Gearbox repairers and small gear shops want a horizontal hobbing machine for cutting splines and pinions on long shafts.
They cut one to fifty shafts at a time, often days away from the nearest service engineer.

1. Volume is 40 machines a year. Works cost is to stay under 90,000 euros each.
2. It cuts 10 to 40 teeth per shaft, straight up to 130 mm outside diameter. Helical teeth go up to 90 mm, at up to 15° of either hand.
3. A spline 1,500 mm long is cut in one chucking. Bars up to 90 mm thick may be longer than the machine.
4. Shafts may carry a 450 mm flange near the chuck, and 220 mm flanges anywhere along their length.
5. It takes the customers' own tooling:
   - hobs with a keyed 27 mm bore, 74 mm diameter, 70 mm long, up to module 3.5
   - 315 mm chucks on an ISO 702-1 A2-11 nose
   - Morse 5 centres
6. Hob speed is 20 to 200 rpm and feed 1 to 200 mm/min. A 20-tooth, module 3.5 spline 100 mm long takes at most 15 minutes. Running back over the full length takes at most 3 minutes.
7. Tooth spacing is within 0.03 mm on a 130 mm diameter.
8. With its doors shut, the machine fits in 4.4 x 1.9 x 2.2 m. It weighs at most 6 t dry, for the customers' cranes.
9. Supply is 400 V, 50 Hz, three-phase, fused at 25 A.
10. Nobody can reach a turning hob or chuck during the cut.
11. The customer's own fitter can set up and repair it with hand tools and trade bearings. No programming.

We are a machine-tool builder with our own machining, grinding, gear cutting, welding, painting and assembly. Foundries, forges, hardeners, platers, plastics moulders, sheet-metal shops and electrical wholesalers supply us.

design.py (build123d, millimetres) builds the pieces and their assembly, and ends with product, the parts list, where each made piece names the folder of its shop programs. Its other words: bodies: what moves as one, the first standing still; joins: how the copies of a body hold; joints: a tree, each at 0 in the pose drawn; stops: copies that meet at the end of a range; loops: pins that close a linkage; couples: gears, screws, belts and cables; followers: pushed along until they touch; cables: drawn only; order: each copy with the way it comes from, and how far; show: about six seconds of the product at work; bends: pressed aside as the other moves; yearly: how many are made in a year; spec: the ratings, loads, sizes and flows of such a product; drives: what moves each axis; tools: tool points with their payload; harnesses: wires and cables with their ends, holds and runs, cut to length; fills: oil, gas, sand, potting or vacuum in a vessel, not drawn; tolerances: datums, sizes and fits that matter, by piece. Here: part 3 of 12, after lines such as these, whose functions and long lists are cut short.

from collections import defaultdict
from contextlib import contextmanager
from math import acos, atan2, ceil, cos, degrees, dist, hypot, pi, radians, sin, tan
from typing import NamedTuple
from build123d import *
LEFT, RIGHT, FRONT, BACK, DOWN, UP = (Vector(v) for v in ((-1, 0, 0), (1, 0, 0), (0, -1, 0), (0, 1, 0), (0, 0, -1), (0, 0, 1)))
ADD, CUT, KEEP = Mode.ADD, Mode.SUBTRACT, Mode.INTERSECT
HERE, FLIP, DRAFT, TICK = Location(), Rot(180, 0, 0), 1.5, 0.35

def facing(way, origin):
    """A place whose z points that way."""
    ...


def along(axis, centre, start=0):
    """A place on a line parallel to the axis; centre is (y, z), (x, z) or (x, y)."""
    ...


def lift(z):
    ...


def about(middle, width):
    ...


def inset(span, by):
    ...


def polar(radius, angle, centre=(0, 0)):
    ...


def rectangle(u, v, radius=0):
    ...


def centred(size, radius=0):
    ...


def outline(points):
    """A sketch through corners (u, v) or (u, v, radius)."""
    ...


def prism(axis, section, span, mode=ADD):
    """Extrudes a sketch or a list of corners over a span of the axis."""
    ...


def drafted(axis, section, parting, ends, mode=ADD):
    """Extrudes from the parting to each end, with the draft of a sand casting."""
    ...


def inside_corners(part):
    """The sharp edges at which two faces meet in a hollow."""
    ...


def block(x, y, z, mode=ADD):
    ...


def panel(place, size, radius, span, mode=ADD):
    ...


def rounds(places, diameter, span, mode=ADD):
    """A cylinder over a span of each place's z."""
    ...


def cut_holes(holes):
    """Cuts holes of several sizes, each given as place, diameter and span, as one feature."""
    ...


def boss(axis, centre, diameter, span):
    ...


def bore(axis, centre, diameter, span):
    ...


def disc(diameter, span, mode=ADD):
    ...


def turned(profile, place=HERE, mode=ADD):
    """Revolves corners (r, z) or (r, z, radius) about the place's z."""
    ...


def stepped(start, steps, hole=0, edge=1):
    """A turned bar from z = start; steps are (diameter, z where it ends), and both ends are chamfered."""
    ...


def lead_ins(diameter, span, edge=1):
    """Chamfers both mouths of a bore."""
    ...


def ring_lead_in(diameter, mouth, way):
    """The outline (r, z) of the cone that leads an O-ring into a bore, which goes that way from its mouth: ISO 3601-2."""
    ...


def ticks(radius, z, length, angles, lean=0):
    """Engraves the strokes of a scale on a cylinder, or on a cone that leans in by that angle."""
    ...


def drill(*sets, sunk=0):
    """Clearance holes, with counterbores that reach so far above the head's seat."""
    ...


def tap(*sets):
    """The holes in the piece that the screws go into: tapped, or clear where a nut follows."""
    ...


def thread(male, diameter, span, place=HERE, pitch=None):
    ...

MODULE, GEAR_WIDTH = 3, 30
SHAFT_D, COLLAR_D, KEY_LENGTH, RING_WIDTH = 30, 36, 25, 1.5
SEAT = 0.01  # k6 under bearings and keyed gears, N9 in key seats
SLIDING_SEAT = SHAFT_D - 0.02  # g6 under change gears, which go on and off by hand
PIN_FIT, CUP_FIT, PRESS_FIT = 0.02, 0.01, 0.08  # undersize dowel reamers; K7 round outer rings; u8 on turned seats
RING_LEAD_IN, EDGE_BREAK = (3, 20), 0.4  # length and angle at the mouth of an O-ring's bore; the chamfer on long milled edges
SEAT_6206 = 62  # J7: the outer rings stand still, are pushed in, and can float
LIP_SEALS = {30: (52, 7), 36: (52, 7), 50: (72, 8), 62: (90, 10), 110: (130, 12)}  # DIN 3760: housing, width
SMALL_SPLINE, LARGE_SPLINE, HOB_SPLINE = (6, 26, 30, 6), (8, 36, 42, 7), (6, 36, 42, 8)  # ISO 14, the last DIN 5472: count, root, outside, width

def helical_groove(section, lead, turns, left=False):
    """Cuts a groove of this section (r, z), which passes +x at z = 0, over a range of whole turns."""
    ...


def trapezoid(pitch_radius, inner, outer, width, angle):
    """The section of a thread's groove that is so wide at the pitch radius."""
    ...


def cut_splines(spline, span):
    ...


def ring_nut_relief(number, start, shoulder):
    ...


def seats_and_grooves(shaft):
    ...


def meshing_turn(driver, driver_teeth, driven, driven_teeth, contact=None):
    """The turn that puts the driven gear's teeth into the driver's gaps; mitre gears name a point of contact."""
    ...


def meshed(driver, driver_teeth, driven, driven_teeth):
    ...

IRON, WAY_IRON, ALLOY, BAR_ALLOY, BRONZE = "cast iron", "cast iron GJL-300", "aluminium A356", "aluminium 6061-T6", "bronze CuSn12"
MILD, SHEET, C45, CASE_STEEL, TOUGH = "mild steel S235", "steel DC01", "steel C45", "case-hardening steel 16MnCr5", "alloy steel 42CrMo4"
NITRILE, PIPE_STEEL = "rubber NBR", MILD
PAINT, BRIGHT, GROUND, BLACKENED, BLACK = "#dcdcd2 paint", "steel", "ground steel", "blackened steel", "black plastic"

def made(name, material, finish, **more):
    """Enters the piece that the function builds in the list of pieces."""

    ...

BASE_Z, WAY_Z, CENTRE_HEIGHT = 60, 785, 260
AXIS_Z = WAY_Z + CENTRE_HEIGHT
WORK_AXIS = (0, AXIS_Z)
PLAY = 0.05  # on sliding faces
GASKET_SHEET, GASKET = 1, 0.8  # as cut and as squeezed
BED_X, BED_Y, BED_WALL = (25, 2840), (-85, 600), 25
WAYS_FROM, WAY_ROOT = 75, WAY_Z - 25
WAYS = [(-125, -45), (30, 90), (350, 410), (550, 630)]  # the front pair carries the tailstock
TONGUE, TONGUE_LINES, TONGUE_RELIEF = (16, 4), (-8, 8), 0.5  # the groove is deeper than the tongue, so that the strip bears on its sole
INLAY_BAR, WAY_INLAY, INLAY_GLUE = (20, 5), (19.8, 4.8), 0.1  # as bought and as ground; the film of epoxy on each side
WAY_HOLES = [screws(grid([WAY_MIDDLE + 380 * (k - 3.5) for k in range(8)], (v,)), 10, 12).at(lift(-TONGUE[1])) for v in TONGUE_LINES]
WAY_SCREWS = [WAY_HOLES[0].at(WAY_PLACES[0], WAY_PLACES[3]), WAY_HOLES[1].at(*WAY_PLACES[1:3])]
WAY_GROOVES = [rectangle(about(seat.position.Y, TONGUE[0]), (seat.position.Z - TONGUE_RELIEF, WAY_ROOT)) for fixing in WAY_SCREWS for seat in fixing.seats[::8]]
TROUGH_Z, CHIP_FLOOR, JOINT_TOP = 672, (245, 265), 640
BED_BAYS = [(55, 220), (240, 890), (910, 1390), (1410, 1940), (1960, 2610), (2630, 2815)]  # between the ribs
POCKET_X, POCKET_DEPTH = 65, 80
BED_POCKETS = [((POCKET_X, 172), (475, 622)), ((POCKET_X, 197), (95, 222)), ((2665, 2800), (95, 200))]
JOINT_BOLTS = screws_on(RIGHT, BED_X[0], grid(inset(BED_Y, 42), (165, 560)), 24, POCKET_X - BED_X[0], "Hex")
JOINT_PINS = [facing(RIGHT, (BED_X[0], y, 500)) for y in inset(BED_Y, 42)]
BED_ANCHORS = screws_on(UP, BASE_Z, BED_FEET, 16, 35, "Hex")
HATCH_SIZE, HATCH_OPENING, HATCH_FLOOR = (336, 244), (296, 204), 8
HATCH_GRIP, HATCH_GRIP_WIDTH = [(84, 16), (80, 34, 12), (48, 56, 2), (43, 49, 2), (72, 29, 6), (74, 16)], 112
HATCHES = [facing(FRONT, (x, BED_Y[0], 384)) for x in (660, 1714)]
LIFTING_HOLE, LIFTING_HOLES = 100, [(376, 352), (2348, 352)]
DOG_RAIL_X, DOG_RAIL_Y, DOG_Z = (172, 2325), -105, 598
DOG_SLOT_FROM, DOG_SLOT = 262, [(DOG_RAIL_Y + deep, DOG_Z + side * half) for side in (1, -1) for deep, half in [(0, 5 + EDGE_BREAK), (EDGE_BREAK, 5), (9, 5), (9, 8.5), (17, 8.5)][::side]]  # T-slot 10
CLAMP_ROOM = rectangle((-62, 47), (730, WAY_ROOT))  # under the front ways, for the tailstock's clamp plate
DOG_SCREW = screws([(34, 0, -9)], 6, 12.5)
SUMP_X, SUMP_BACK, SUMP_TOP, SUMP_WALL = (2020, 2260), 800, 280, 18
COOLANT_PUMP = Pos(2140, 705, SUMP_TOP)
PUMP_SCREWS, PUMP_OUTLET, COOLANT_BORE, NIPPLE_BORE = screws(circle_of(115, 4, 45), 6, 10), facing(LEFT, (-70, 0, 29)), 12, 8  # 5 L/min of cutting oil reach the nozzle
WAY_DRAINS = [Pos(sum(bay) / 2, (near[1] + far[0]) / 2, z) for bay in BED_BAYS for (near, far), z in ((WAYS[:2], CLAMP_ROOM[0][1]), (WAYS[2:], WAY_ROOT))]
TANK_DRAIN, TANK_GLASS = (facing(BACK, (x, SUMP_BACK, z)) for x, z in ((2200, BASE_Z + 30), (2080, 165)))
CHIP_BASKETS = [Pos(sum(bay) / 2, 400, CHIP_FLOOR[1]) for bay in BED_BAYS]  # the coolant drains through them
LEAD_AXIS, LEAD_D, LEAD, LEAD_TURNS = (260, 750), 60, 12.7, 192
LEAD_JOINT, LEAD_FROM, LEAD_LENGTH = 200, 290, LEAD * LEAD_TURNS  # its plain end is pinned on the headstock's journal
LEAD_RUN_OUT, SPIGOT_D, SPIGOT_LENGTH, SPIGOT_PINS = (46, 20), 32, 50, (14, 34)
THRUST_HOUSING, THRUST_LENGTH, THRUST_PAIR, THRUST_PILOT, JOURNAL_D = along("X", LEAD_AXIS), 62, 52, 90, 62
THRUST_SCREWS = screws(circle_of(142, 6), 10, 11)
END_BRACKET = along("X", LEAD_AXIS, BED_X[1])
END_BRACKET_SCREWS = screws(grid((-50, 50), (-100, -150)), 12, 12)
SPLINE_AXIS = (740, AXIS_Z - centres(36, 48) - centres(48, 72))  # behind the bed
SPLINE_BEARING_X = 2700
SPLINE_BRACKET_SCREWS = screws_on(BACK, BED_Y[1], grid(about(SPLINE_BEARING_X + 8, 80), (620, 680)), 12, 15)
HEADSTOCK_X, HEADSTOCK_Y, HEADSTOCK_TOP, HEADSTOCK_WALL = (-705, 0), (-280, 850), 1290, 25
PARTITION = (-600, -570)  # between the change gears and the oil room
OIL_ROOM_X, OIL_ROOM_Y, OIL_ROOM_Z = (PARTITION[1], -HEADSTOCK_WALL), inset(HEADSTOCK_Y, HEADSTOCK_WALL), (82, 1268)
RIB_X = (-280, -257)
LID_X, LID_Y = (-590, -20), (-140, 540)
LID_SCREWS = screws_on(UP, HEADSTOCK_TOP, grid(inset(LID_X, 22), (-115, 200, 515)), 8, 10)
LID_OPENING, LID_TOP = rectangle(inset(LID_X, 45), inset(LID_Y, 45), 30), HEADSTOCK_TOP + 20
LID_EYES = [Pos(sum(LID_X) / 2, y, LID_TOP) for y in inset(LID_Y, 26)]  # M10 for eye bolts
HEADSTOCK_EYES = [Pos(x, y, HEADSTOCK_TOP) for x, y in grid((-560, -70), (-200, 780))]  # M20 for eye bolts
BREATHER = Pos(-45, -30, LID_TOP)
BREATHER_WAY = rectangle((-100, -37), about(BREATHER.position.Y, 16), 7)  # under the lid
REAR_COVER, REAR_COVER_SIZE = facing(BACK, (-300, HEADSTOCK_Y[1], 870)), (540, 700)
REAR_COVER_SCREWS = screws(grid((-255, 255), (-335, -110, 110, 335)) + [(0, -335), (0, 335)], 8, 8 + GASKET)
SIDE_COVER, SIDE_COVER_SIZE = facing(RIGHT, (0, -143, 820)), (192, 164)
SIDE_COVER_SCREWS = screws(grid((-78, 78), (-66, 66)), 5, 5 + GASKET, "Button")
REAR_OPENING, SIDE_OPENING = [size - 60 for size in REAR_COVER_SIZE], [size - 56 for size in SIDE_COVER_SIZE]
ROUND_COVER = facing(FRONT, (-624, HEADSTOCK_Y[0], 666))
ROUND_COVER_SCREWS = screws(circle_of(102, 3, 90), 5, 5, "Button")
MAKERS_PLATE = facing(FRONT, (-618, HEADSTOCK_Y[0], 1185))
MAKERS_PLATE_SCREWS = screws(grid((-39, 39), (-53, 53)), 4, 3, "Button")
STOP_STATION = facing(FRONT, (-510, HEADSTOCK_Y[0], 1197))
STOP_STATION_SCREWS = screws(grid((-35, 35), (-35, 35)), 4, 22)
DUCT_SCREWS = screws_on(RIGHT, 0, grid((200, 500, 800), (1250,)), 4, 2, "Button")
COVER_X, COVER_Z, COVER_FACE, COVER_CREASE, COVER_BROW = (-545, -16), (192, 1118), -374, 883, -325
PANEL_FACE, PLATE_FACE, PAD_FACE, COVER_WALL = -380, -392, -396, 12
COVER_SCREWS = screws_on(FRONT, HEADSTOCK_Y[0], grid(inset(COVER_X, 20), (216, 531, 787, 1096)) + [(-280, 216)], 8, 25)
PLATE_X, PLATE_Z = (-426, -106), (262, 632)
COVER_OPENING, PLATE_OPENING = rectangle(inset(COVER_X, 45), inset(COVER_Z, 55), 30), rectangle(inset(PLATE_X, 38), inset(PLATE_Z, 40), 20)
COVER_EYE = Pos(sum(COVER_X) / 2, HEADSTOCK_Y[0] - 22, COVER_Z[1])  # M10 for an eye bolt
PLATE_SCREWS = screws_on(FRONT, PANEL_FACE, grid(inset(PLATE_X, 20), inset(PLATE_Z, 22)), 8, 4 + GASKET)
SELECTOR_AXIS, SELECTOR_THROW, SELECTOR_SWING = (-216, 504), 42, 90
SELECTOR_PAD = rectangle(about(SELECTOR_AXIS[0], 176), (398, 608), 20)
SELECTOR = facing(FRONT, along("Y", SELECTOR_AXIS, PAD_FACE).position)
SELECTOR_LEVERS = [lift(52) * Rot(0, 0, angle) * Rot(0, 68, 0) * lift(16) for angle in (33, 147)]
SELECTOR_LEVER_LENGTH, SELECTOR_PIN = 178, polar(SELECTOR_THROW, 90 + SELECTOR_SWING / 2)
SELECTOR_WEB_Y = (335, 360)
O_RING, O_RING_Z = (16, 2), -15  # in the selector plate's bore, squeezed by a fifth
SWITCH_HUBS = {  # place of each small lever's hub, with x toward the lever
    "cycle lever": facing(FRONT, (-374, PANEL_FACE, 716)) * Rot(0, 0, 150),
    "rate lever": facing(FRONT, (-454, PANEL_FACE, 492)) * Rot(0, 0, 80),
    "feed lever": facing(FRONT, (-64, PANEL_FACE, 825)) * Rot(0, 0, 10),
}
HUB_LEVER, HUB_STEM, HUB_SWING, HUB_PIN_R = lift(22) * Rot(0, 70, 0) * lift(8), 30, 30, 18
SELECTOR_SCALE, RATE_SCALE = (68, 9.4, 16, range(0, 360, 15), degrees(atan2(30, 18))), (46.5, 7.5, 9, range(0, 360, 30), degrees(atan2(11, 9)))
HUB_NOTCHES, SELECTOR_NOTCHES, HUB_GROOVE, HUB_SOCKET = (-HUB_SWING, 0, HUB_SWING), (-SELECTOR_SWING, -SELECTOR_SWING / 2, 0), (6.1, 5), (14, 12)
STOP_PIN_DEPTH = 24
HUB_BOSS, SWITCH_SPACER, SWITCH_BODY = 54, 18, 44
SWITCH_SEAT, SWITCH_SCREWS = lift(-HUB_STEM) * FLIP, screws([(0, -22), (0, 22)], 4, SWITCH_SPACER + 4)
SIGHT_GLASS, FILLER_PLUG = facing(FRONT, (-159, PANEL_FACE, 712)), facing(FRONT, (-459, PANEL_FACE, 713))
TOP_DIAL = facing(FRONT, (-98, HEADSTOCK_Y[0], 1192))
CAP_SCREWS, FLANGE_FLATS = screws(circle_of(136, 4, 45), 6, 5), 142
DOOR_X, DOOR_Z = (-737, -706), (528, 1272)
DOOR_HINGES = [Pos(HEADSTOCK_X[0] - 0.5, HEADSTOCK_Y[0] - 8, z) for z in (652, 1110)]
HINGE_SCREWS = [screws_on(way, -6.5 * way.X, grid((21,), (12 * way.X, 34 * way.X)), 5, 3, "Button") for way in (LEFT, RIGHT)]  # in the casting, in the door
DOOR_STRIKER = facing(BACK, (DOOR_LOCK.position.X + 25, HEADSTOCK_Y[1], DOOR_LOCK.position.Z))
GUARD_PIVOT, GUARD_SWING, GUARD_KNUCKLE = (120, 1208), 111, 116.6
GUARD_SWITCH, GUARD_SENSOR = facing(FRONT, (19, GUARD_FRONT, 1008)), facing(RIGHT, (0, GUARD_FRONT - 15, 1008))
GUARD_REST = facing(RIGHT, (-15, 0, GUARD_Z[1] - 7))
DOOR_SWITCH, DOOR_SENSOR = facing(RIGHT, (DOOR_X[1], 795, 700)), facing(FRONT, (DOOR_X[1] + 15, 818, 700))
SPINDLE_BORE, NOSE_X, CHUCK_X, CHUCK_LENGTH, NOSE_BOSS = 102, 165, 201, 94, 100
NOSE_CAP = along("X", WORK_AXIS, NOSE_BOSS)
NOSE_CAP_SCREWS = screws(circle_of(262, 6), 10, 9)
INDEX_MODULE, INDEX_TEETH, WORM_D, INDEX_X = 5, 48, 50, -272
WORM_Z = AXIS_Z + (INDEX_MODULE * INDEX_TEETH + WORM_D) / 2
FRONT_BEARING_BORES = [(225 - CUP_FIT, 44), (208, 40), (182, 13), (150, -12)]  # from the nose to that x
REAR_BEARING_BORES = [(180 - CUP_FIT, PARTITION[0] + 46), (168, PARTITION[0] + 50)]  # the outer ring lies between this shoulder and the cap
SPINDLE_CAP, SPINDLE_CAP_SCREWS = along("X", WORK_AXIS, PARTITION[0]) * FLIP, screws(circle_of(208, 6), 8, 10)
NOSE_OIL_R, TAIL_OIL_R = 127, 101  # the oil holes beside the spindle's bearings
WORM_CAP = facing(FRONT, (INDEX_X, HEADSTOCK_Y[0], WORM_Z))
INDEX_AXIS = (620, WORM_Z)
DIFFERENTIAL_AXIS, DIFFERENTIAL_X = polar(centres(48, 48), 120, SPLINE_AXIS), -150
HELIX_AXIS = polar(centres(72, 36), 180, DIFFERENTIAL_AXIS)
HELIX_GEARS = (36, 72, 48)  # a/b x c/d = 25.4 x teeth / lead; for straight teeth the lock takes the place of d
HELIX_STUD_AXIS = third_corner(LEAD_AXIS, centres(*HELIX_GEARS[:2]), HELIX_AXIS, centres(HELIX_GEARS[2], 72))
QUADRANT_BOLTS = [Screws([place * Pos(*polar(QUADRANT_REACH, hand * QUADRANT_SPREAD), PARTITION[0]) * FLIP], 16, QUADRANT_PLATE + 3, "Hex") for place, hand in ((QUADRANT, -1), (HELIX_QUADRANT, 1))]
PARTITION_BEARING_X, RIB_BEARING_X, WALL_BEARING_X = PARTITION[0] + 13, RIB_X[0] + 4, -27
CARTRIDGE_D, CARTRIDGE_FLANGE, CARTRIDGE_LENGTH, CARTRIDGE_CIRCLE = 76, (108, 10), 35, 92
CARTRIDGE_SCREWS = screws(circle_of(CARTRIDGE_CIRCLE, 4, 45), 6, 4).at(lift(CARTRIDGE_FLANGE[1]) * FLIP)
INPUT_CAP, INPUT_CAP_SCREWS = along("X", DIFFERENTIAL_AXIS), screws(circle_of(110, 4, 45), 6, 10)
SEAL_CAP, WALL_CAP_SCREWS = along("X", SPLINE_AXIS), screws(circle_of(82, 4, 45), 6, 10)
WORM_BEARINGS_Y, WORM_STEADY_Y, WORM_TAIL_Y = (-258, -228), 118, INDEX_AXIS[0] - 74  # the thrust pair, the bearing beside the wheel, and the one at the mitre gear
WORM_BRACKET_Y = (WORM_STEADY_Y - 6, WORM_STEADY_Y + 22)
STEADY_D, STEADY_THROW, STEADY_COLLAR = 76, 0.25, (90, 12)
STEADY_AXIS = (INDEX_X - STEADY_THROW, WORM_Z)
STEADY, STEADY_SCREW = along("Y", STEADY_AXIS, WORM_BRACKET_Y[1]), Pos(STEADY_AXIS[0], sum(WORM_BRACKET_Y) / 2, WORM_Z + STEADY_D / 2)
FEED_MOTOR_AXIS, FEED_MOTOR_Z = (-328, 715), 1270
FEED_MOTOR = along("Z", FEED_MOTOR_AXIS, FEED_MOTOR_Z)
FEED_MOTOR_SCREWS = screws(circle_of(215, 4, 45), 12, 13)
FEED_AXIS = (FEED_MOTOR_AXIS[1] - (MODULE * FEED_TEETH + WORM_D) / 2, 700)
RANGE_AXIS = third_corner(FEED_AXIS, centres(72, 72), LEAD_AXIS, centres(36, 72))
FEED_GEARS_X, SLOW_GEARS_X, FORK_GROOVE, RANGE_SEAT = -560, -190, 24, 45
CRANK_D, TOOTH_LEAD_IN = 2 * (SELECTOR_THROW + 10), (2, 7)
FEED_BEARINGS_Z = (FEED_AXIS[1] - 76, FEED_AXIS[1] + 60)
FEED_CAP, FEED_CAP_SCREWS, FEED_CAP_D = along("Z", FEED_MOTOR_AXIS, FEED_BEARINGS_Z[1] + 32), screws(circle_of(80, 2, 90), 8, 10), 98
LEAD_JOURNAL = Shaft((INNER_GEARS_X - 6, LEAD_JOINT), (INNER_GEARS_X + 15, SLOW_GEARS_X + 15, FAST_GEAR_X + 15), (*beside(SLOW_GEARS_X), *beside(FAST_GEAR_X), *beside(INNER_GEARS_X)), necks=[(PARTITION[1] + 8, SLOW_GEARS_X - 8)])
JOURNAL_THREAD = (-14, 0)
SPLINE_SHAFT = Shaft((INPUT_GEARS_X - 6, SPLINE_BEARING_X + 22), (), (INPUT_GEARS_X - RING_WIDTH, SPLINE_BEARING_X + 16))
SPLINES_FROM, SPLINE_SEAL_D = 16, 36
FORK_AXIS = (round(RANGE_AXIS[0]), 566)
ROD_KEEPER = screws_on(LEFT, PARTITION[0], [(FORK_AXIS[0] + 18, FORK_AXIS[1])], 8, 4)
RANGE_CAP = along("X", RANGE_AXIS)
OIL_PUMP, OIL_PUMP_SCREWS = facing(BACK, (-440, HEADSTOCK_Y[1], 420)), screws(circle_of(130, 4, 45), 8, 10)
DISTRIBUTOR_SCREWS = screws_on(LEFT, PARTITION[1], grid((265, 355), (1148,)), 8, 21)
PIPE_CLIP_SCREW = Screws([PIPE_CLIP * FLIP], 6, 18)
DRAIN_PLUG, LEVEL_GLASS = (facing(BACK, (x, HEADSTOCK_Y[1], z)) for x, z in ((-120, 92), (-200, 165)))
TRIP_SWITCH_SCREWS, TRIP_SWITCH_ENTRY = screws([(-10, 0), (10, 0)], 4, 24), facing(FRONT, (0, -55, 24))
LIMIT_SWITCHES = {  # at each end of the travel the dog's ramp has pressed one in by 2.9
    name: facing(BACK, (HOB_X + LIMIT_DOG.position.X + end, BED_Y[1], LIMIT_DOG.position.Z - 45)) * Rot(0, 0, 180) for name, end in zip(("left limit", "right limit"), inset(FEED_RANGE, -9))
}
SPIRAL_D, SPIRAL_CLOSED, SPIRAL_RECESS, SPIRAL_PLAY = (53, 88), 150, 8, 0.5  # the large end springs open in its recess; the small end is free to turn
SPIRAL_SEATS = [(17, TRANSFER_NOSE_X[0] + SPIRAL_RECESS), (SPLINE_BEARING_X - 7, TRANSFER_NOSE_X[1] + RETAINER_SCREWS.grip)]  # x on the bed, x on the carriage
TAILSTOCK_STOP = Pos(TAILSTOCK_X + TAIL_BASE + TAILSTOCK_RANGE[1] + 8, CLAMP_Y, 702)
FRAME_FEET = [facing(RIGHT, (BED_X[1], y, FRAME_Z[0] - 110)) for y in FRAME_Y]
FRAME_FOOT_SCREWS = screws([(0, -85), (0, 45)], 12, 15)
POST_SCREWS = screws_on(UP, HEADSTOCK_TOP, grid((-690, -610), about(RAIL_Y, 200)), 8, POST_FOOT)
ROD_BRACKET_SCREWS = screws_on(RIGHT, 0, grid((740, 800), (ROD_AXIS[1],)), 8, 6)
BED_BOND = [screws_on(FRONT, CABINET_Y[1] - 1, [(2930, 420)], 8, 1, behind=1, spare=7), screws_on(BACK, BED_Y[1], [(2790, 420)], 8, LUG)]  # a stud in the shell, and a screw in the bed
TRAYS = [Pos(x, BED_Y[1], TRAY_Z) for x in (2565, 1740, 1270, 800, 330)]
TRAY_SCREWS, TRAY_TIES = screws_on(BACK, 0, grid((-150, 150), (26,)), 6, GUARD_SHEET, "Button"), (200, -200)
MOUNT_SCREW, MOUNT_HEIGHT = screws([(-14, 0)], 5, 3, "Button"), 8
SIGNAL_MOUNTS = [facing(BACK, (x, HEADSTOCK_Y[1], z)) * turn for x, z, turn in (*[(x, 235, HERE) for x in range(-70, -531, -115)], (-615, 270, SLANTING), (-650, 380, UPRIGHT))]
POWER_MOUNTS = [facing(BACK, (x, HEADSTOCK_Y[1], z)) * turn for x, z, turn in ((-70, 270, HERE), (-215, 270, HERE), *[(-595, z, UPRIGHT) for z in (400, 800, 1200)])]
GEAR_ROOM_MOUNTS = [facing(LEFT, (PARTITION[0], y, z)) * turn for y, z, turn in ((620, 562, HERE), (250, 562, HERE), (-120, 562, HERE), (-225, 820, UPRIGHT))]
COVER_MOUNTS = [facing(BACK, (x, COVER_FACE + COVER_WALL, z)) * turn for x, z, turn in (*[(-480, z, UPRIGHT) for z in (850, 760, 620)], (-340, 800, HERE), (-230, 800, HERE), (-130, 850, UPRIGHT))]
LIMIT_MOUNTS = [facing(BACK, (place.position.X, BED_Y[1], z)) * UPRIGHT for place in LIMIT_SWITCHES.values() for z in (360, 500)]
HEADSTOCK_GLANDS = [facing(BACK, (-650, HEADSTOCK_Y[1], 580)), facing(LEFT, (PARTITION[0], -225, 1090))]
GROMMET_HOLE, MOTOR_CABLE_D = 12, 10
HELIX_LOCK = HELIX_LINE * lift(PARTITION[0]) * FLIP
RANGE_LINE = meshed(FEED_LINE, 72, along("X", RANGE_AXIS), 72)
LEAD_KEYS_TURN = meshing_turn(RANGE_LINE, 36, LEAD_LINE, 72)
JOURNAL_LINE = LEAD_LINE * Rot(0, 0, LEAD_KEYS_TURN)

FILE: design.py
RANGE_KEY, RANGE_KEY_TURN = 1.5 * GEAR_WIDTH + FORK_GROOVE, meshing_turn(JOURNAL_LINE, 36, RANGE_LINE, 72) + 30  # between two splines
HELIX_STUD_LINE = meshed(JOURNAL_LINE, HELIX_GEARS[0], along("X", HELIX_STUD_AXIS), HELIX_GEARS[1])
CARTRIDGES = {name: along("X", axis, PARTITION[0]) for name, axis in (("Index shaft", INDEX_AXIS), ("Sun shaft", DIFFERENTIAL_AXIS), ("Feed shaft", FEED_AXIS), ("Range shaft", RANGE_AXIS), ("Lead screw journal", LEAD_AXIS))}
CARTRIDGES["Helix shaft"] = HELIX_LOCK * FLIP


# ======================================================================================================================
# Bed
# ======================================================================================================================
def bed_casting():
    front, back = BED_Y
    inner = inset(BED_Y, BED_WALL)
    with BuildPart() as bed:
        prism("X", [(front, BASE_Z), (back, BASE_Z), (back, WAY_ROOT), (-110, WAY_ROOT), (-110, 735, 30), (front, 690, 30)], (WAYS_FROM, BED_X[1]))
        block((BED_X[0], WAYS_FROM), BED_Y, (BASE_Z, JOINT_TOP))
        prism("X", [(front, 535), (DOG_RAIL_Y, 540, 4), (DOG_RAIL_Y, 620, 4), (front, 625)], DOG_RAIL_X)
        block(SUMP_X, (back, SUMP_BACK), (BASE_Z, SUMP_TOP))
        # Chip rooms above the floor and the coolant tank under it
        floor = [(y, CHIP_FLOOR[1], 10) for y in inner]
        roof = [(inner[1], 735, 15), (WAYS[2][0] + 25, 735, 15), (WAYS[2][0] + 25, 700), (WAYS[1][1] + 10, 700), (WAYS[1][1] + 10, 730), (WAYS[1][0], 700), (inner[0], 700, 20)]
        prism("X", floor + [(y, JOINT_TOP - BED_WALL, 20) for y in inner[::-1]], BED_BAYS[0], CUT)
        for start, end in BED_BAYS:
            prism("X", floor + roof, (max(start, WAYS_FROM + BED_WALL), end), CUT)
            prism("X", rectangle(inner, (BASE_Z + 20, CHIP_FLOOR[0]), 10), (start, end), CUT)
        rounds(CHIP_BASKETS, 120, (CHIP_FLOOR[0] - CHIP_FLOOR[1], 0), CUT)
        for window in ((100, 210), (330, 570)):
            prism("X", rectangle((90, 425), window, 50), (BED_BAYS[0][1], BED_BAYS[-1][0]), CUT)
        block(inset(SUMP_X, SUMP_WALL), (inner[1] - 12, SUMP_BACK - SUMP_WALL), (BASE_Z + 20, CHIP_FLOOR[0]), CUT)
        rounds([COOLANT_PUMP], 100, (-40, 0), CUT)
        prism("X", [(WAYS[1][1], WAY_Z), (WAYS[1][1], TROUGH_Z, 20), (WAYS[2][0], TROUGH_Z, 20), (WAYS[2][0], WAY_Z)], BED_X, CUT)
        block(BED_X, inset((CLAMP_ROOM[0][0], CLAMP_ROOM[1][0]), 6), (CLAMP_ROOM[0][1] + 6, WAY_ROOT), CUT)
        for x, z in BED_POCKETS:
            for face, way in ((front, 1), (back, -1)):
                block(inset(x, -20), (face, face + way * (POCKET_DEPTH + 20)), (z[0] - 20, z[1] + 18))
                prism("Y", rectangle(x, z, 10), sorted((face, face + way * POCKET_DEPTH)), CUT)
        for hatch in HATCHES:
            panel(hatch, [size - 12 for size in HATCH_OPENING], 15, (-BED_WALL, 0), CUT)
        for centre in LIFTING_HOLES:
            bore("Y", centre, LIFTING_HOLE - 12, BED_Y)
    return bed.part


def bed_screws():
    return [*WAY_SCREWS, END_BRACKET_SCREWS.at(END_BRACKET), SPLINE_BRACKET_SCREWS, PUMP_SCREWS.at(COOLANT_PUMP), FRAME_FOOT_SCREWS.at(*FRAME_FEET), TRAY_SCREWS.at(*TRAYS), TRIP_SWITCH_SCREWS.at(*LIMIT_SWITCHES.values()), MOUNT_SCREW.at(*LIMIT_MOUNTS), BED_BOND[1]]


@made("Bed", WAY_IRON, PAINT)
def make_bed():
    with BuildPart() as bed:
        add(bed_casting())
        prism("X", CLAMP_ROOM, BED_X, CUT)
        for groove in WAY_GROOVES:
            prism("X", groove, BED_X, CUT)
        prism("X", DOG_SLOT, (DOG_SLOT_FROM, DOG_RAIL_X[1]), CUT)
        for hatch in HATCHES:
            panel(hatch, HATCH_OPENING, 15, (-BED_WALL, 0), CUT)
        for centre in LIFTING_HOLES:
            bore("Y", centre, LIFTING_HOLE, BED_Y)
        rounds(WAY_DRAINS, 30, (-30, 0), CUT)
        rounds([TAILSTOCK_STOP], 16 - PIN_FIT, (-2, 30), CUT)
        rounds(JOINT_PINS, 16 - PIN_FIT, (0, JOINT_BOLTS.grip), CUT)
        for place, diameter in ((TANK_DRAIN, 16), (TANK_GLASS, 33)):
            rounds([place], diameter, (-SUMP_WALL, 0), CUT)
        drill(JOINT_BOLTS, BED_ANCHORS)
        tap(*bed_screws())
    return bed.part


def way_strip(width, holes):
    with BuildPart() as strip:
        block((WAYS_FROM, BED_X[1]), about(0, width), (0, WAY_Z - WAY_ROOT))
        chamfer(strip.edges().filter_by(Axis.X).group_by(Axis.Z)[-1], 1)
        chamfer(strip.edges().filter_by(Axis.X).group_by(Axis.Z)[0], EDGE_BREAK)
        block((WAYS_FROM, BED_X[1]), about(holes.seats[0].position.Y, TONGUE[0] - 0.01), (-TONGUE[1], 0))
        block((WAYS_FROM, BED_X[1]), about(holes.seats[0].position.Y, WAY_INLAY[0] + 2 * INLAY_GLUE), (WAY_Z - WAY_ROOT - WAY_INLAY[1], WAY_Z - WAY_ROOT), CUT)
        drill(holes, sunk=17)
    return strip.part


@made("Outer way", C45, "#77736a steel")
def make_outer_way():
    return way_strip(80, WAY_HOLES[0])


@made("Inner way", C45, "#403e3a steel")
def make_inner_way():
    return way_strip(60, WAY_HOLES[1])


@made("Way inlay", C45, "#77736a steel")
def make_way_inlay():
    with BuildPart() as inlay:
        block((WAYS_FROM, BED_X[1]), about(0, WAY_INLAY[0]), (-WAY_INLAY[1], 0))
    return inlay.part


def hatch_casting(stock=0):
    rim = [size - 0.6 for size in HATCH_OPENING]
    with BuildPart() as hatch:
        drafted("Z", centred(HATCH_SIZE, 6), HATCH_FLOOR, [-stock, 16])
        fillet(hatch.edges().group_by(Axis.Z)[-1], 3)
        extrude(FLIP * outline(centred([size + 2 * stock for size in rim], 15)), amount=BED_WALL, taper=stock / 2)
        drafted("Z", centred([size - 16 for size in rim], 8), -BED_WALL, [HATCH_FLOOR], CUT)
        prism("X", HATCH_GRIP, about(0, HATCH_GRIP_WIDTH))
        fillet(inside_corners(hatch.part).filter_by_position(Axis.Z, 0.1 - 2 * stock, 20), 3)
    return hatch.part


@made("Chip hatch", IRON, PAINT)
def make_chip_hatch():
    return hatch_casting()


@made("Lifting hole cover", IRON, "#cfccbd paint")
def make_lifting_hole_cover():
    spigot = (LIFTING_HOLE + PRESS_FIT) / 2
    with BuildPart() as cover:
        turned([(0, 4), (41, 4, 4), (42, -18), (spigot - 1, -18), (spigot, -16), (spigot, 0), (68, 0), (68, 4), (30, 12, 180), (0, 12)])
    return cover.part


@made("Trip dog", C45, BLACKENED)
def make_trip_dog():
    with BuildPart() as dog:
        prism("Y", [(-24, 0), (46, 0), (46, 10), (24, 10, 10), (8, 17), (-8, 17), (-24, 10)], (-13, 13))
        drill(DOG_SCREW, sunk=8)
    return dog.part


def spigot_pin_holes(joint_face):
    rounds([joint_face * along("X", (0, z)) for z in SPIGOT_PINS], 10 - PIN_FIT, about(0, LEAD_D), CUT)


def lead_groove(play):
    return trapezoid(27, 23.5, 30.3, LEAD / 2 + play, 15)


@made("Lead screw", TOUGH, BRIGHT, threads=[thread(True, LEAD_D, (0, LEAD_LENGTH), pitch=LEAD)])
def make_lead_screw():
    """One bar from the headstock's journal to the bed's end; the thread begins at z = 0."""
    mouth, shoulder, (root, run_out) = LEAD_JOINT - LEAD_FROM, BED_X[1] - LEAD_FROM, LEAD_RUN_OUT
    with BuildPart() as screw:
        stepped(mouth, [(LEAD_D, -run_out), (root, 0), (LEAD_D, LEAD_LENGTH), (COLLAR_D, shoulder), (SHAFT_D + SEAT, shoulder + 17)])
        disc(SPIGOT_D, (mouth, mouth + SPIGOT_LENGTH + 2), CUT)
        spigot_pin_holes(lift(mouth))
        helical_groove(lead_groove(0.1), LEAD, range(-1, LEAD_TURNS + 1), left=True)
    return screw.part


@made("Lead screw journal", TOUGH, BRIGHT, threads=[thread(True, 40, JOURNAL_THREAD, pitch=1.5)])
def make_lead_screw_journal():
    with BuildPart() as journal:
        stepped(LEAD_JOURNAL.span[0], [(SLIDING_SEAT, PARTITION[0]), (SHAFT_D + SEAT, JOURNAL_THREAD[0]), (40, 0), (40 + SEAT, THRUST_PAIR), (52, THRUST_PAIR + 1.5), (JOURNAL_D, LEAD_JOINT), (SPIGOT_D + SEAT, LEAD_JOINT + SPIGOT_LENGTH)])
        spigot_pin_holes(Rot(0, 0, -LEAD_KEYS_TURN) * lift(LEAD_JOINT))
        ring_nut_relief(8, *JOURNAL_THREAD)
        seats_and_grooves(LEAD_JOURNAL)
    return journal.part


@made("Thrust housing", IRON, PAINT)
def make_thrust_housing():
    seat, cup, pilot, seal = (80 - CUP_FIT) / 2, BEARINGS["30208"].width, (THRUST_PILOT - PLAY) / 2, LIP_SEALS[JOURNAL_D][0] / 2
    with BuildPart() as housing:
        turned([(seat, -5), (pilot - 1, -5), (pilot, -4), (pilot, 0), (85, 0), (85, 22, 4), (58, 22, 3), (56, THRUST_LENGTH, 5), (seat, THRUST_LENGTH), (seat, THRUST_PAIR - cup), (35, THRUST_PAIR - cup), (35, cup), (seat, cup)])
        lead_ins(2 * seat, [-5])
        turned([(0, THRUST_PAIR), (seal, THRUST_PAIR), (seal, THRUST_LENGTH - 1), (seal + 1, THRUST_LENGTH), (0, THRUST_LENGTH)], mode=CUT)
        drill(THRUST_SCREWS, sunk=12)
    return housing.part


@made("Lead screw bracket", IRON, PAINT)
def make_lead_screw_bracket():
    with BuildPart() as bracket:
        prism("Z", [(-72, -172, 12), (72, -172, 12), (72, -70, 30), (42, 42, 30), (-42, 42, 30), (-72, -70, 30)], (0, 25))
        disc(SEAT_6206, (0, 25), CUT)
        drill(END_BRACKET_SCREWS, sunk=13)
    return bracket.part


@made("Spline shaft", TOUGH, BRIGHT)
def make_spline_shaft():
    with BuildPart() as shaft:
        stepped(SPLINE_SHAFT.span[0], [(SHAFT_D + SEAT, WALL_BEARING_X + 16), (SPLINE_SEAL_D, SPLINES_FROM), (LARGE_SPLINE[2], SPLINE_BEARING_X), (SHAFT_D + SEAT, SPLINE_SHAFT.span[1])])
        cut_splines(LARGE_SPLINE, (SPLINES_FROM, SPLINE_BEARING_X))
        cut_splines(SMALL_SPLINE, (SPLINE_SHAFT.span[0], WALL_BEARING_X))
        seats_and_grooves(SPLINE_SHAFT)
    return shaft.part


def spline_bracket_casting(stock=0):
    middle, foot = SPLINE_BEARING_X + 8, BED_Y[1] + 23
    with BuildSketch() as eye:
        with Locations(SPLINE_AXIS):
            Circle(52)
    with BuildPart() as bracket:
        drafted("X", rectangle((BED_Y[1] - 2 - stock, foot), (598, 712), 4), middle, about(middle, 120))
        drafted("X", [(foot - 5, 605), polar(42, -50, SPLINE_AXIS), polar(42, 150, SPLINE_AXIS), (BED_Y[1] + 70, 712), (foot - 5, 705)], middle, about(middle, 20))
        drafted("X", eye.sketch, middle, (SPIRAL_SEATS[1][0] - SPIRAL_RECESS, middle + 15))
        fillet(inside_corners(bracket.part).sort_by(SortBy.LENGTH)[-4:], 3)
    return bracket.part


@made("Spline shaft bracket", IRON, PAINT)
def make_spline_shaft_bracket():
    with BuildPart() as bracket:
        add(spline_bracket_casting())
        split(bisect_by=Plane.ZX.offset(BED_Y[1]))
        bore("X", SPLINE_AXIS, SEAT_6206, (SPLINE_BEARING_X, SPLINE_BEARING_X + 30))
        bore("X", SPLINE_AXIS, 54, about(SPLINE_BEARING_X, 30))
        bore("X", SPLINE_AXIS, SPIRAL_D[1], (SPIRAL_SEATS[1][0] - SPIRAL_RECESS, SPIRAL_SEATS[1][0]))
        drill(SPLINE_BRACKET_SCREWS, sunk=10)
    return bracket.part

# ======================================================================================================================
# Headstock
# ======================================================================================================================
def headstock_casting():
    (left, right), (front, back), roof = HEADSTOCK_X, HEADSTOCK_Y, OIL_ROOM_Z[1]
    mitre_y = INDEX_AXIS[0]
    with BuildPart() as headstock:
        prism("Z", [(left, front), (right, front, 20), (right, back, 20), (left, back)], (BASE_Z, HEADSTOCK_TOP))
        fillet(headstock.edges().group_by(Axis.Z)[-1].sort_by(Axis.X)[1:], 19)
        block((right, BED_X[0]), inset(BED_Y, -10), (BASE_Z, JOINT_TOP))
        boss("X", WORK_AXIS, 290, (right, NOSE_BOSS))
        block((-280, -188), (front, front + 22), (BASE_Z, BASE_Z + 16), CUT)  # crowbar notch
        # Oil room, change gear room and their openings
        prism("X", rectangle(OIL_ROOM_Y, OIL_ROOM_Z, 15), OIL_ROOM_X, CUT)
        prism("X", rectangle(OIL_ROOM_Y, (DOOR_Z[0] + 15, roof + 2), 15), (left, PARTITION[0]), CUT)
        prism("X", rectangle(OIL_ROOM_Y, (OIL_ROOM_Z[0], DOOR_Z[0] - 10), 15), (left + HEADSTOCK_WALL, PARTITION[1]), CUT)
        prism("Y", COVER_OPENING, (front, OIL_ROOM_Y[0]), CUT)
        prism("Z", LID_OPENING, (roof, HEADSTOCK_TOP), CUT)
        panel(REAR_COVER, REAR_OPENING, 30, (-HEADSTOCK_WALL, 0), CUT)
        panel(SIDE_COVER, SIDE_OPENING, 15, (-HEADSTOCK_WALL, 0), CUT)
        rounds([ROUND_COVER * Pos(-14, 0, 0)], 56, (-HEADSTOCK_WALL, 0), CUT)
        # Ribs, lugs and bosses that carry the shafts
        block(RIB_X, (455, 790), (OIL_ROOM_Z[0], 935))
        block(OIL_ROOM_X, SELECTOR_WEB_Y, (OIL_ROOM_Z[0], 545))
        prism("Y", rectangle((-480, -120), (OIL_ROOM_Z[0], 400), 40), SELECTOR_WEB_Y, CUT)
        block(RIB_X, (790, OIL_ROOM_Y[1]), (OIL_ROOM_Z[0], 540))
        boss("X", DIFFERENTIAL_AXIS, 125, (-296, RIB_X[1]))
        for z, high, (before, behind) in zip(FEED_BEARINGS_Z, (20, 32), ((38, 44), (50, 50))):
            prism("Z", rectangle((FEED_MOTOR_AXIS[0] - 44, RIB_X[1]), (FEED_MOTOR_AXIS[1] - before, FEED_MOTOR_AXIS[1] + behind), 10), (z - 4, z + high))
        block(about(INDEX_X, 90), (mitre_y - 86, mitre_y - 60), (WORM_Z - 45, roof))
        block((INDEX_X - 86, INDEX_X - 60), about(mitre_y, 90), (WORM_Z - 45, roof))
        boss("Y", (INDEX_X, WORM_Z), 110, (OIL_ROOM_Y[0], WORM_BEARINGS_Y[1] + 22))
        prism("Y", [(INDEX_X - 50, WORM_Z - 42, 38), (OIL_ROOM_X[1], WORM_Z - 110), (OIL_ROOM_X[1], WORM_Z + 42), (INDEX_X + 50, WORM_Z + 50), (INDEX_X - 50, WORM_Z + 50, 42)], WORM_BRACKET_Y)
        boss("X", WORK_AXIS, 240, (-42, right))
        boss("X", WORK_AXIS, 230, (PARTITION[1], PARTITION[0] + 50))
        for axis in (RANGE_AXIS, SPLINE_AXIS):
            boss("X", axis, 90, (WALL_BEARING_X + 1, OIL_ROOM_X[1]))
        rounds([FEED_MOTOR], 266, (-26, 0))
        rounds([FEED_MOTOR], 244, (5, 25), CUT)
        rounds(HEADSTOCK_EYES, 56, (-52, -15))
        rounds([bolt.seats[0] for bolt in QUADRANT_BOLTS], 44, (-54, 0))
        rounds(JOINT_BOLTS.seats[::2], 60, (-60, 0))
        # A pocket catches the front bearing's oil
        block((-90, OIL_ROOM_X[1]), (-28, 28), (AXIS_Z + 106, AXIS_Z + 150))
        block((-80, OIL_ROOM_X[1]), (-17, 17), (AXIS_Z + NOSE_OIL_R - 7, AXIS_Z + 150), CUT)
        # Cored holes
        bore("X", WORK_AXIS, 140, (-42, NOSE_BOSS))
        bore("X", WORK_AXIS, 212, (50, NOSE_BOSS))
        bore("X", WORK_AXIS, 156, (PARTITION[0], PARTITION[0] + 50))
        rounds([OIL_PUMP], 100, (-HEADSTOCK_WALL, 0), CUT)
    return headstock.part


def headstock_bores():
    """Each machined bore: its line, its diameter, and its span from the end where the bar goes in."""
    wall, worm, spindle = (0, -HEADSTOCK_WALL), along("Y", (INDEX_X, WORM_Z)), along("X", WORK_AXIS)
    bores = [(spindle, diameter, (NOSE_BOSS, end)) for diameter, end in FRONT_BEARING_BORES]
    bores += [(spindle, diameter, (PARTITION[0], end)) for diameter, end in REAR_BEARING_BORES]
    bores += [(spindle, 180 - CUP_FIT, (-42, FRONT_BEARING_BORES[-1][1]))]
    bores += [(worm, 80, (HEADSTOCK_Y[0], WORM_BEARINGS_Y[1] + 22)), (along("Y", STEADY_AXIS), STEADY_D, WORM_BRACKET_Y), (worm, SEAT_6206, (INDEX_AXIS[0] - 86, INDEX_AXIS[0] - 60))]
    for place in CARTRIDGES.values():
        bores += [(place, CARTRIDGE_D, (0, PARTITION[1] - PARTITION[0])), (place, CARTRIDGE_FLANGE[0] + 1, (0, CARTRIDGE_FLANGE[1]))]
    bores += [(along("X", INDEX_AXIS), SEAT_6206, (INDEX_X - 86, INDEX_X - 60)), (along("X", DIFFERENTIAL_AXIS), 90, (0, -300))]
    bores += [(along("X", axis), SEAT_6206, RIB_X) for axis in (FEED_AXIS, HELIX_AXIS)]
    bores += [(place, SEAT_6206, (0, WALL_BEARING_X)) for place in (SEAL_CAP, RANGE_CAP)]
    bores += [(THRUST_HOUSING, THRUST_PILOT, wall), (OIL_PUMP, 110, wall), (TOP_DIAL, HUB_BOSS + 2, wall)]
    bores += [(along("X", FORK_AXIS), 20, span) for span in (PARTITION, (BED_X[0], -HEADSTOCK_WALL))] + [(along("Y", SELECTOR_AXIS), 20, SELECTOR_WEB_Y)]
    bores += [(FEED_MOTOR, diameter, (25, floor)) for diameter, floor in ((254, 0), (180, -5), (FEED_CAP_D + 1, -26))]  # IEC 100 B5 bell
    return bores + [(along("Z", FEED_MOTOR_AXIS), diameter, (FEED_BEARINGS_Z[1] + 32, FEED_BEARINGS_Z[0] - under)) for diameter, under in ((SEAT_6206, 0), (54, 4))]


def headstock_threads():
    """The tapped holes of fittings: place, diameter, pitch and depth."""
    return [*[(place, 20, 2.5, 32) for place in HEADSTOCK_EYES], (GUARD_SENSOR, 18, 1, 25), (DOOR_SENSOR * lift(-32) * FLIP, 18, 1, 25), (DRAIN_PLUG, 16, 1.5, 36), (LEVEL_GLASS, 33, 1.5, 25), (HEADSTOCK_GLANDS[0], 25, 1.5, 25), (HEADSTOCK_GLANDS[1], 25, 1.5, 36), (STEADY_SCREW * lift(12), 8, 1.25, 13)]


def headstock_screws():
    fixings = [JOINT_BOLTS, LID_SCREWS, COVER_SCREWS, POST_SCREWS, DUCT_SCREWS, ROD_BRACKET_SCREWS, ROD_KEEPER, *QUADRANT_BOLTS, CARTRIDGE_SCREWS.at(*CARTRIDGES.values())]
    fixings += [REAR_COVER_SCREWS.at(REAR_COVER), SIDE_COVER_SCREWS.at(SIDE_COVER), ROUND_COVER_SCREWS.at(ROUND_COVER), CAP_SCREWS.at(WORM_CAP, TOP_DIAL)]
    fixings += [MAKERS_PLATE_SCREWS.at(MAKERS_PLATE), STOP_STATION_SCREWS.at(STOP_STATION), HINGE_SCREWS[0].at(*DOOR_HINGES), OIL_PUMP_SCREWS.at(OIL_PUMP), MOUNT_SCREW.at(*SIGNAL_MOUNTS, *POWER_MOUNTS, *GEAR_ROOM_MOUNTS)]
    return fixings + [NOSE_CAP_SCREWS.at(NOSE_CAP), SPINDLE_CAP_SCREWS.at(SPINDLE_CAP), THRUST_SCREWS.at(THRUST_HOUSING), FEED_MOTOR_SCREWS.at(FEED_MOTOR), FEED_CAP_SCREWS.at(FEED_CAP), WALL_CAP_SCREWS.at(SEAL_CAP, RANGE_CAP), INPUT_CAP_SCREWS.at(INPUT_CAP)]


def oil_holes():
    """Oil runs in over the front bearing, and back into the sump under both."""
    return [(NOSE_CAP * Pos(0, side * NOSE_OIL_R, 0), 13, NOSE_BOSS + HEADSTOCK_WALL) for side in (1, -1)] + [(SPINDLE_CAP * Pos(0, TAIL_OIL_R, 0), 10, 50)]


def hinge_recess(hinge, side):
    """The section (x, z) of the seat of the leaf above (1) or below (-1) the hinge's middle."""
    return rectangle(about(hinge.position.X, 13), sorted((hinge.position.Z, hinge.position.Z + 45 * side)))


@made("Headstock", IRON, PAINT, threads=[thread(False, diameter, (-depth, 0), place, pitch) for place, diameter, pitch, depth in headstock_threads()])
def make_headstock():
    with BuildPart() as headstock:
        add(headstock_casting())
        cut_holes(headstock_bores())
        cut_holes((place, diameter, (-depth, 0)) for place, diameter, *_, depth in headstock_threads() + oil_holes())
        for hinge in DOOR_HINGES:
            prism("Y", hinge_recess(hinge, -1), about(hinge.position.Y, 68), CUT)
        bore("X", GUARD_PIVOT, 12, (-HEADSTOCK_WALL, 0))
        rounds([STOP_STATION], GROMMET_HOLE, (-HEADSTOCK_WALL, 0), CUT)
        rounds([GUARD_REST], 10 - PIN_FIT, (0, 15), CUT)
        rounds([DOOR_STRIKER], 10 - PIN_FIT, (-HEADSTOCK_WALL, 0), CUT)
        rounds(JOINT_PINS, 16 - PIN_FIT, (-42, 0), CUT)
        drill(DISTRIBUTOR_SCREWS, PIPE_CLIP_SCREW, sunk=12)
        tap(*headstock_screws())
    return headstock.part


def lid_casting():
    with BuildPart() as lid:
        prism("Z", rectangle(LID_X, LID_Y, 25), (HEADSTOCK_TOP + GASKET, LID_TOP))
        fillet(lid.edges().group_by(Axis.Z)[-1], 10)
        prism("Z", rectangle(inset(LID_X, 70), inset(LID_Y, 45), 20), (HEADSTOCK_TOP, HEADSTOCK_TOP + 10), CUT)
    return lid.part


@made("Headstock lid", IRON, PAINT)
def make_headstock_lid():
    with BuildPart() as lid:
        add(lid_casting())
        drill(LID_SCREWS, sunk=10)
        rounds([BREATHER], 10, (-20, 0), CUT)
        prism("Z", BREATHER_WAY, (HEADSTOCK_TOP, HEADSTOCK_TOP + 6), CUT)
        rounds(LID_EYES, 10, (-20, 0), CUT)
    return lid.part


def gasket(outside, inside, fixing, seat=HERE):
    """A flat gasket on z = 0, with holes for screws whose seats lie on that place."""
    with BuildPart() as part:
        prism("Z", outside, (0, GASKET_SHEET))
        prism("Z", inside, (0, GASKET_SHEET), CUT)
        drill(fixing.at(seat.inverse()))
    return part.part


@made("Lid gasket", NITRILE, "black rubber")
def make_lid_gasket():
    return gasket(rectangle(inset(LID_X, 2), inset(LID_Y, 2), 23), LID_OPENING, LID_SCREWS, lift(HEADSTOCK_TOP))


@made("Front gasket", NITRILE, "black rubber")
def make_front_gasket():
    return gasket(rectangle(inset(COVER_X, 4), inset(COVER_Z, 4), 22), COVER_OPENING, COVER_SCREWS, facing(FRONT, (0, HEADSTOCK_Y[0], 0)))


@made("Selector gasket", NITRILE, "black rubber")
def make_selector_gasket():
    return gasket(rectangle(inset(PLATE_X, 2), inset(PLATE_Z, 2), 24), PLATE_OPENING, PLATE_SCREWS, facing(FRONT, (0, PANEL_FACE, 0)))


@made("Rear gasket", NITRILE, "black rubber")
def make_rear_gasket():
    return gasket(centred(REAR_COVER_SIZE, 20), centred(REAR_OPENING, 30), REAR_COVER_SCREWS)


@made("Side gasket", NITRILE, "black rubber")
def make_side_gasket():
    return gasket(centred(SIDE_COVER_SIZE, 10), centred(SIDE_OPENING, 15), SIDE_COVER_SCREWS)


def flat_cover(size, radius, fixing, underside=0):
    with BuildPart() as cover:
        panel(HERE, size, radius, (underside, fixing.grip))
        drill(fixing)
    return cover.part


@made("Rear cover", MILD, PAINT)
def make_rear_cover():
    return flat_cover(REAR_COVER_SIZE, 20, REAR_COVER_SCREWS, GASKET)


@made("Side cover", MILD, PAINT)
def make_side_cover():
    return flat_cover(SIDE_COVER_SIZE, 10, SIDE_COVER_SCREWS, GASKET)


@made("Name plate", "aluminium 5052-H32", "#6f6c66 paint")
def make_name_plate():
    return flat_cover((92, 120), 4, MAKERS_PLATE_SCREWS)


@made("Round cover", MILD, PAINT)
def make_round_cover():
    with BuildPart() as cover:
        disc(122, (0, ROUND_COVER_SCREWS.grip))
        drill(ROUND_COVER_SCREWS)
    return cover.part


def hub_seat(place):
    """The bore of a small lever's stem, and the holes of its stop pin and detent."""
    rounds([place], 20, (-HUB_STEM, 0), CUT)
    rounds([place * Pos(-HUB_PIN_R, 0, 0)], 6 - PIN_FIT, (-STOP_PIN_DEPTH, 0), CUT)
    rounds([place * Pos(HUB_PIN_R, 0, 0)], 8, (-20, 0), CUT)


def front_cover_casting():
    seat, (low, high), wall = HEADSTOCK_Y[0] - GASKET, COVER_Z, COVER_WALL
    with BuildPart() as cover:
        prism("Y", rectangle(COVER_X, COVER_Z, 26), (COVER_FACE - 1, seat))
        prism("X", [(seat, low - 1), (COVER_FACE, low - 1), (COVER_FACE, COVER_CREASE, 60), (COVER_BROW, high + 1), (seat, high + 1)], inset(COVER_X, -1), KEEP)
        fillet([e for e in cover.edges() if e.bounding_box().max.Y < seat - 20 and not (e.length > 400 and low + 50 < e.center().Z < high - 50 and e.bounding_box().size.Z < 1)], 8)
        prism("Y", rectangle((COVER_X[0] + 9, -90), (242, 808), 22), (PANEL_FACE, COVER_FACE))
        prism("X", [(seat, low + 40), (COVER_FACE + wall, low + 40, 10), (COVER_FACE + wall, COVER_CREASE), (COVER_BROW + wall - 6, high - 40, 10), (seat, high - 40)], inset(COVER_X, 14), CUT)
        rounds(COVER_SCREWS.seats[:3] + COVER_SCREWS.seats[4:7], 34, (GASKET, HEADSTOCK_Y[0] - COVER_FACE - wall))
        rounds(SWITCH_HUBS.values(), HUB_BOSS, (-HUB_STEM, 0))
        prism("Y", PLATE_OPENING, (PANEL_FACE, seat), CUT)
    return cover.part


@made("Front cover", IRON, PAINT)
def make_front_cover():
    with BuildPart() as cover:
        add(front_cover_casting())
        rounds([COVER_EYE], 10, (-18, 0), CUT)
        for place in SWITCH_HUBS.values():
            hub_seat(place)
        rounds([SIGHT_GLASS], 33, (-25, 0), CUT)
        rounds([FILLER_PLUG], 16, (-25, 0), CUT)
        drill(COVER_SCREWS, sunk=80)
        tap(PLATE_SCREWS, MOUNT_SCREW.at(*COVER_MOUNTS), SWITCH_SCREWS.at(*[place * SWITCH_SEAT for place in SWITCH_HUBS.values()]))
    return cover.part


def selector_plate_casting(stock=0):
    with BuildPart() as plate:
        drafted("Y", rectangle(PLATE_X, PLATE_Z, 26), PANEL_FACE - GASKET + stock, [PLATE_FACE])
        fillet(plate.edges().group_by(Axis.Y)[0], 5)
        drafted("Y", SELECTOR_PAD, PLATE_FACE, [PAD_FACE - stock])
        fillet(inside_corners(plate.part), 3)
        turned([(0, -HUB_STEM), (28 + stock, -HUB_STEM), (28 + 1.3 * stock, -8), (0, -8)], SELECTOR)
        if stock:
            fillet(inside_corners(plate.part), 3)
    return plate.part


@made("Selector plate", IRON, PAINT)
def make_selector_plate():
    with BuildPart() as plate:
        add(selector_plate_casting())
        hub_seat(SELECTOR)
        turned(ring_lead_in(20, -HUB_STEM, 1), SELECTOR, CUT)
        drill(PLATE_SCREWS, sunk=12)
    return plate.part


def stop_groove(notches):
    with BuildSketch() as groove:
        SlotArc(Edge.make_three_point_arc(*[polar(HUB_PIN_R, 180 - angle) for angle in (notches[0], (notches[0] + notches[-1]) / 2, notches[-1])]), HUB_GROOVE[0])
    return groove.sketch


def hub_back(notches, notched=True):
    """The groove in which the stop pin runs, and a notch for the detent at each position."""
    prism("Z", stop_groove(notches), (0, HUB_GROOVE[1]), CUT)
    for angle in notches if notched else ():
        turned([(0, 0), (2.4, 0), (0, 1.4)], Pos(*polar(HUB_PIN_R, -angle)), CUT)


@made("Selector hub", C45, "#6b6867 steel", threads=[thread(False, 12, (0, 16), place) for place in SELECTOR_LEVERS])
def make_selector_hub():
    with BuildPart() as hub:
        turned([(10, 0), (44, 0), (44, 28), (28, 80, 2), (5, 80), (5, 60), (10, 60)])
        hub_back(SELECTOR_NOTCHES)
        rounds(SELECTOR_LEVERS, 12, (-6, 30), CUT)
        bore("Y", (0, 34), 6 - PIN_FIT, (-44, 44))
    return hub.part


@made("Selector dial", "brass C360", "#e6cf94 paint")
def make_selector_dial():
    with BuildPart() as dial:
        turned([(44 - PRESS_FIT / 2, 1), (77, 1), (77, 4), (47, 22), (44 - PRESS_FIT / 2, 22)])
        ticks(*SELECTOR_SCALE)
    return dial.part


@made("Selector shaft", C45, BRIGHT)
def make_selector_shaft():
    with BuildPart() as shaft:
        stepped(PAD_FACE - SELECTOR_WEB_Y[1] - 22, [(20 - PLAY, 58)])
        bore("Y", (0, 34), 6 - PIN_FIT, (-10, 10))
        bore("Y", (0, PAD_FACE - SELECTOR_WEB_Y[1] - 11), 6 - PIN_FIT, (-10, 10))
        turned(rectangle((10 - 0.8 * O_RING[1], 11), about(O_RING_Z, 1.35 * O_RING[1])), mode=CUT)
    return shaft.part


@made("Selector crank", C45, BRIGHT)
def make_selector_crank():
    with BuildPart() as crank:
        stepped(-22, [(CRANK_D, 0)], hole=20)
        bore("Z", SELECTOR_PIN, 10 - PIN_FIT, (-22, 0))
        bore("Y", (0, -11 + PLAY), 6 - PIN_FIT, about(0, CRANK_D))
    return crank.part


def lever(diameter, length):
    with BuildPart() as bar:
        stepped(0, [(diameter, length)])
    return bar.part


@made("Selector lever", TOUGH, "#6b6867 steel", threads=[thread(True, 12, span) for span in ((0, 22), (SELECTOR_LEVER_LENGTH - 22, SELECTOR_LEVER_LENGTH))])
def make_selector_lever():
    return lever(12, SELECTOR_LEVER_LENGTH)


@made("Short lever", TOUGH, "#6b6867 steel", threads=[thread(True, 10, (0, 12))])
def make_short_lever():
    with BuildPart() as bar:
        turned([(0, 0), (4, 0), (5, 1), (5, 30), (6, 80), (3, 92, 2), (0, 92)])
    return bar.part
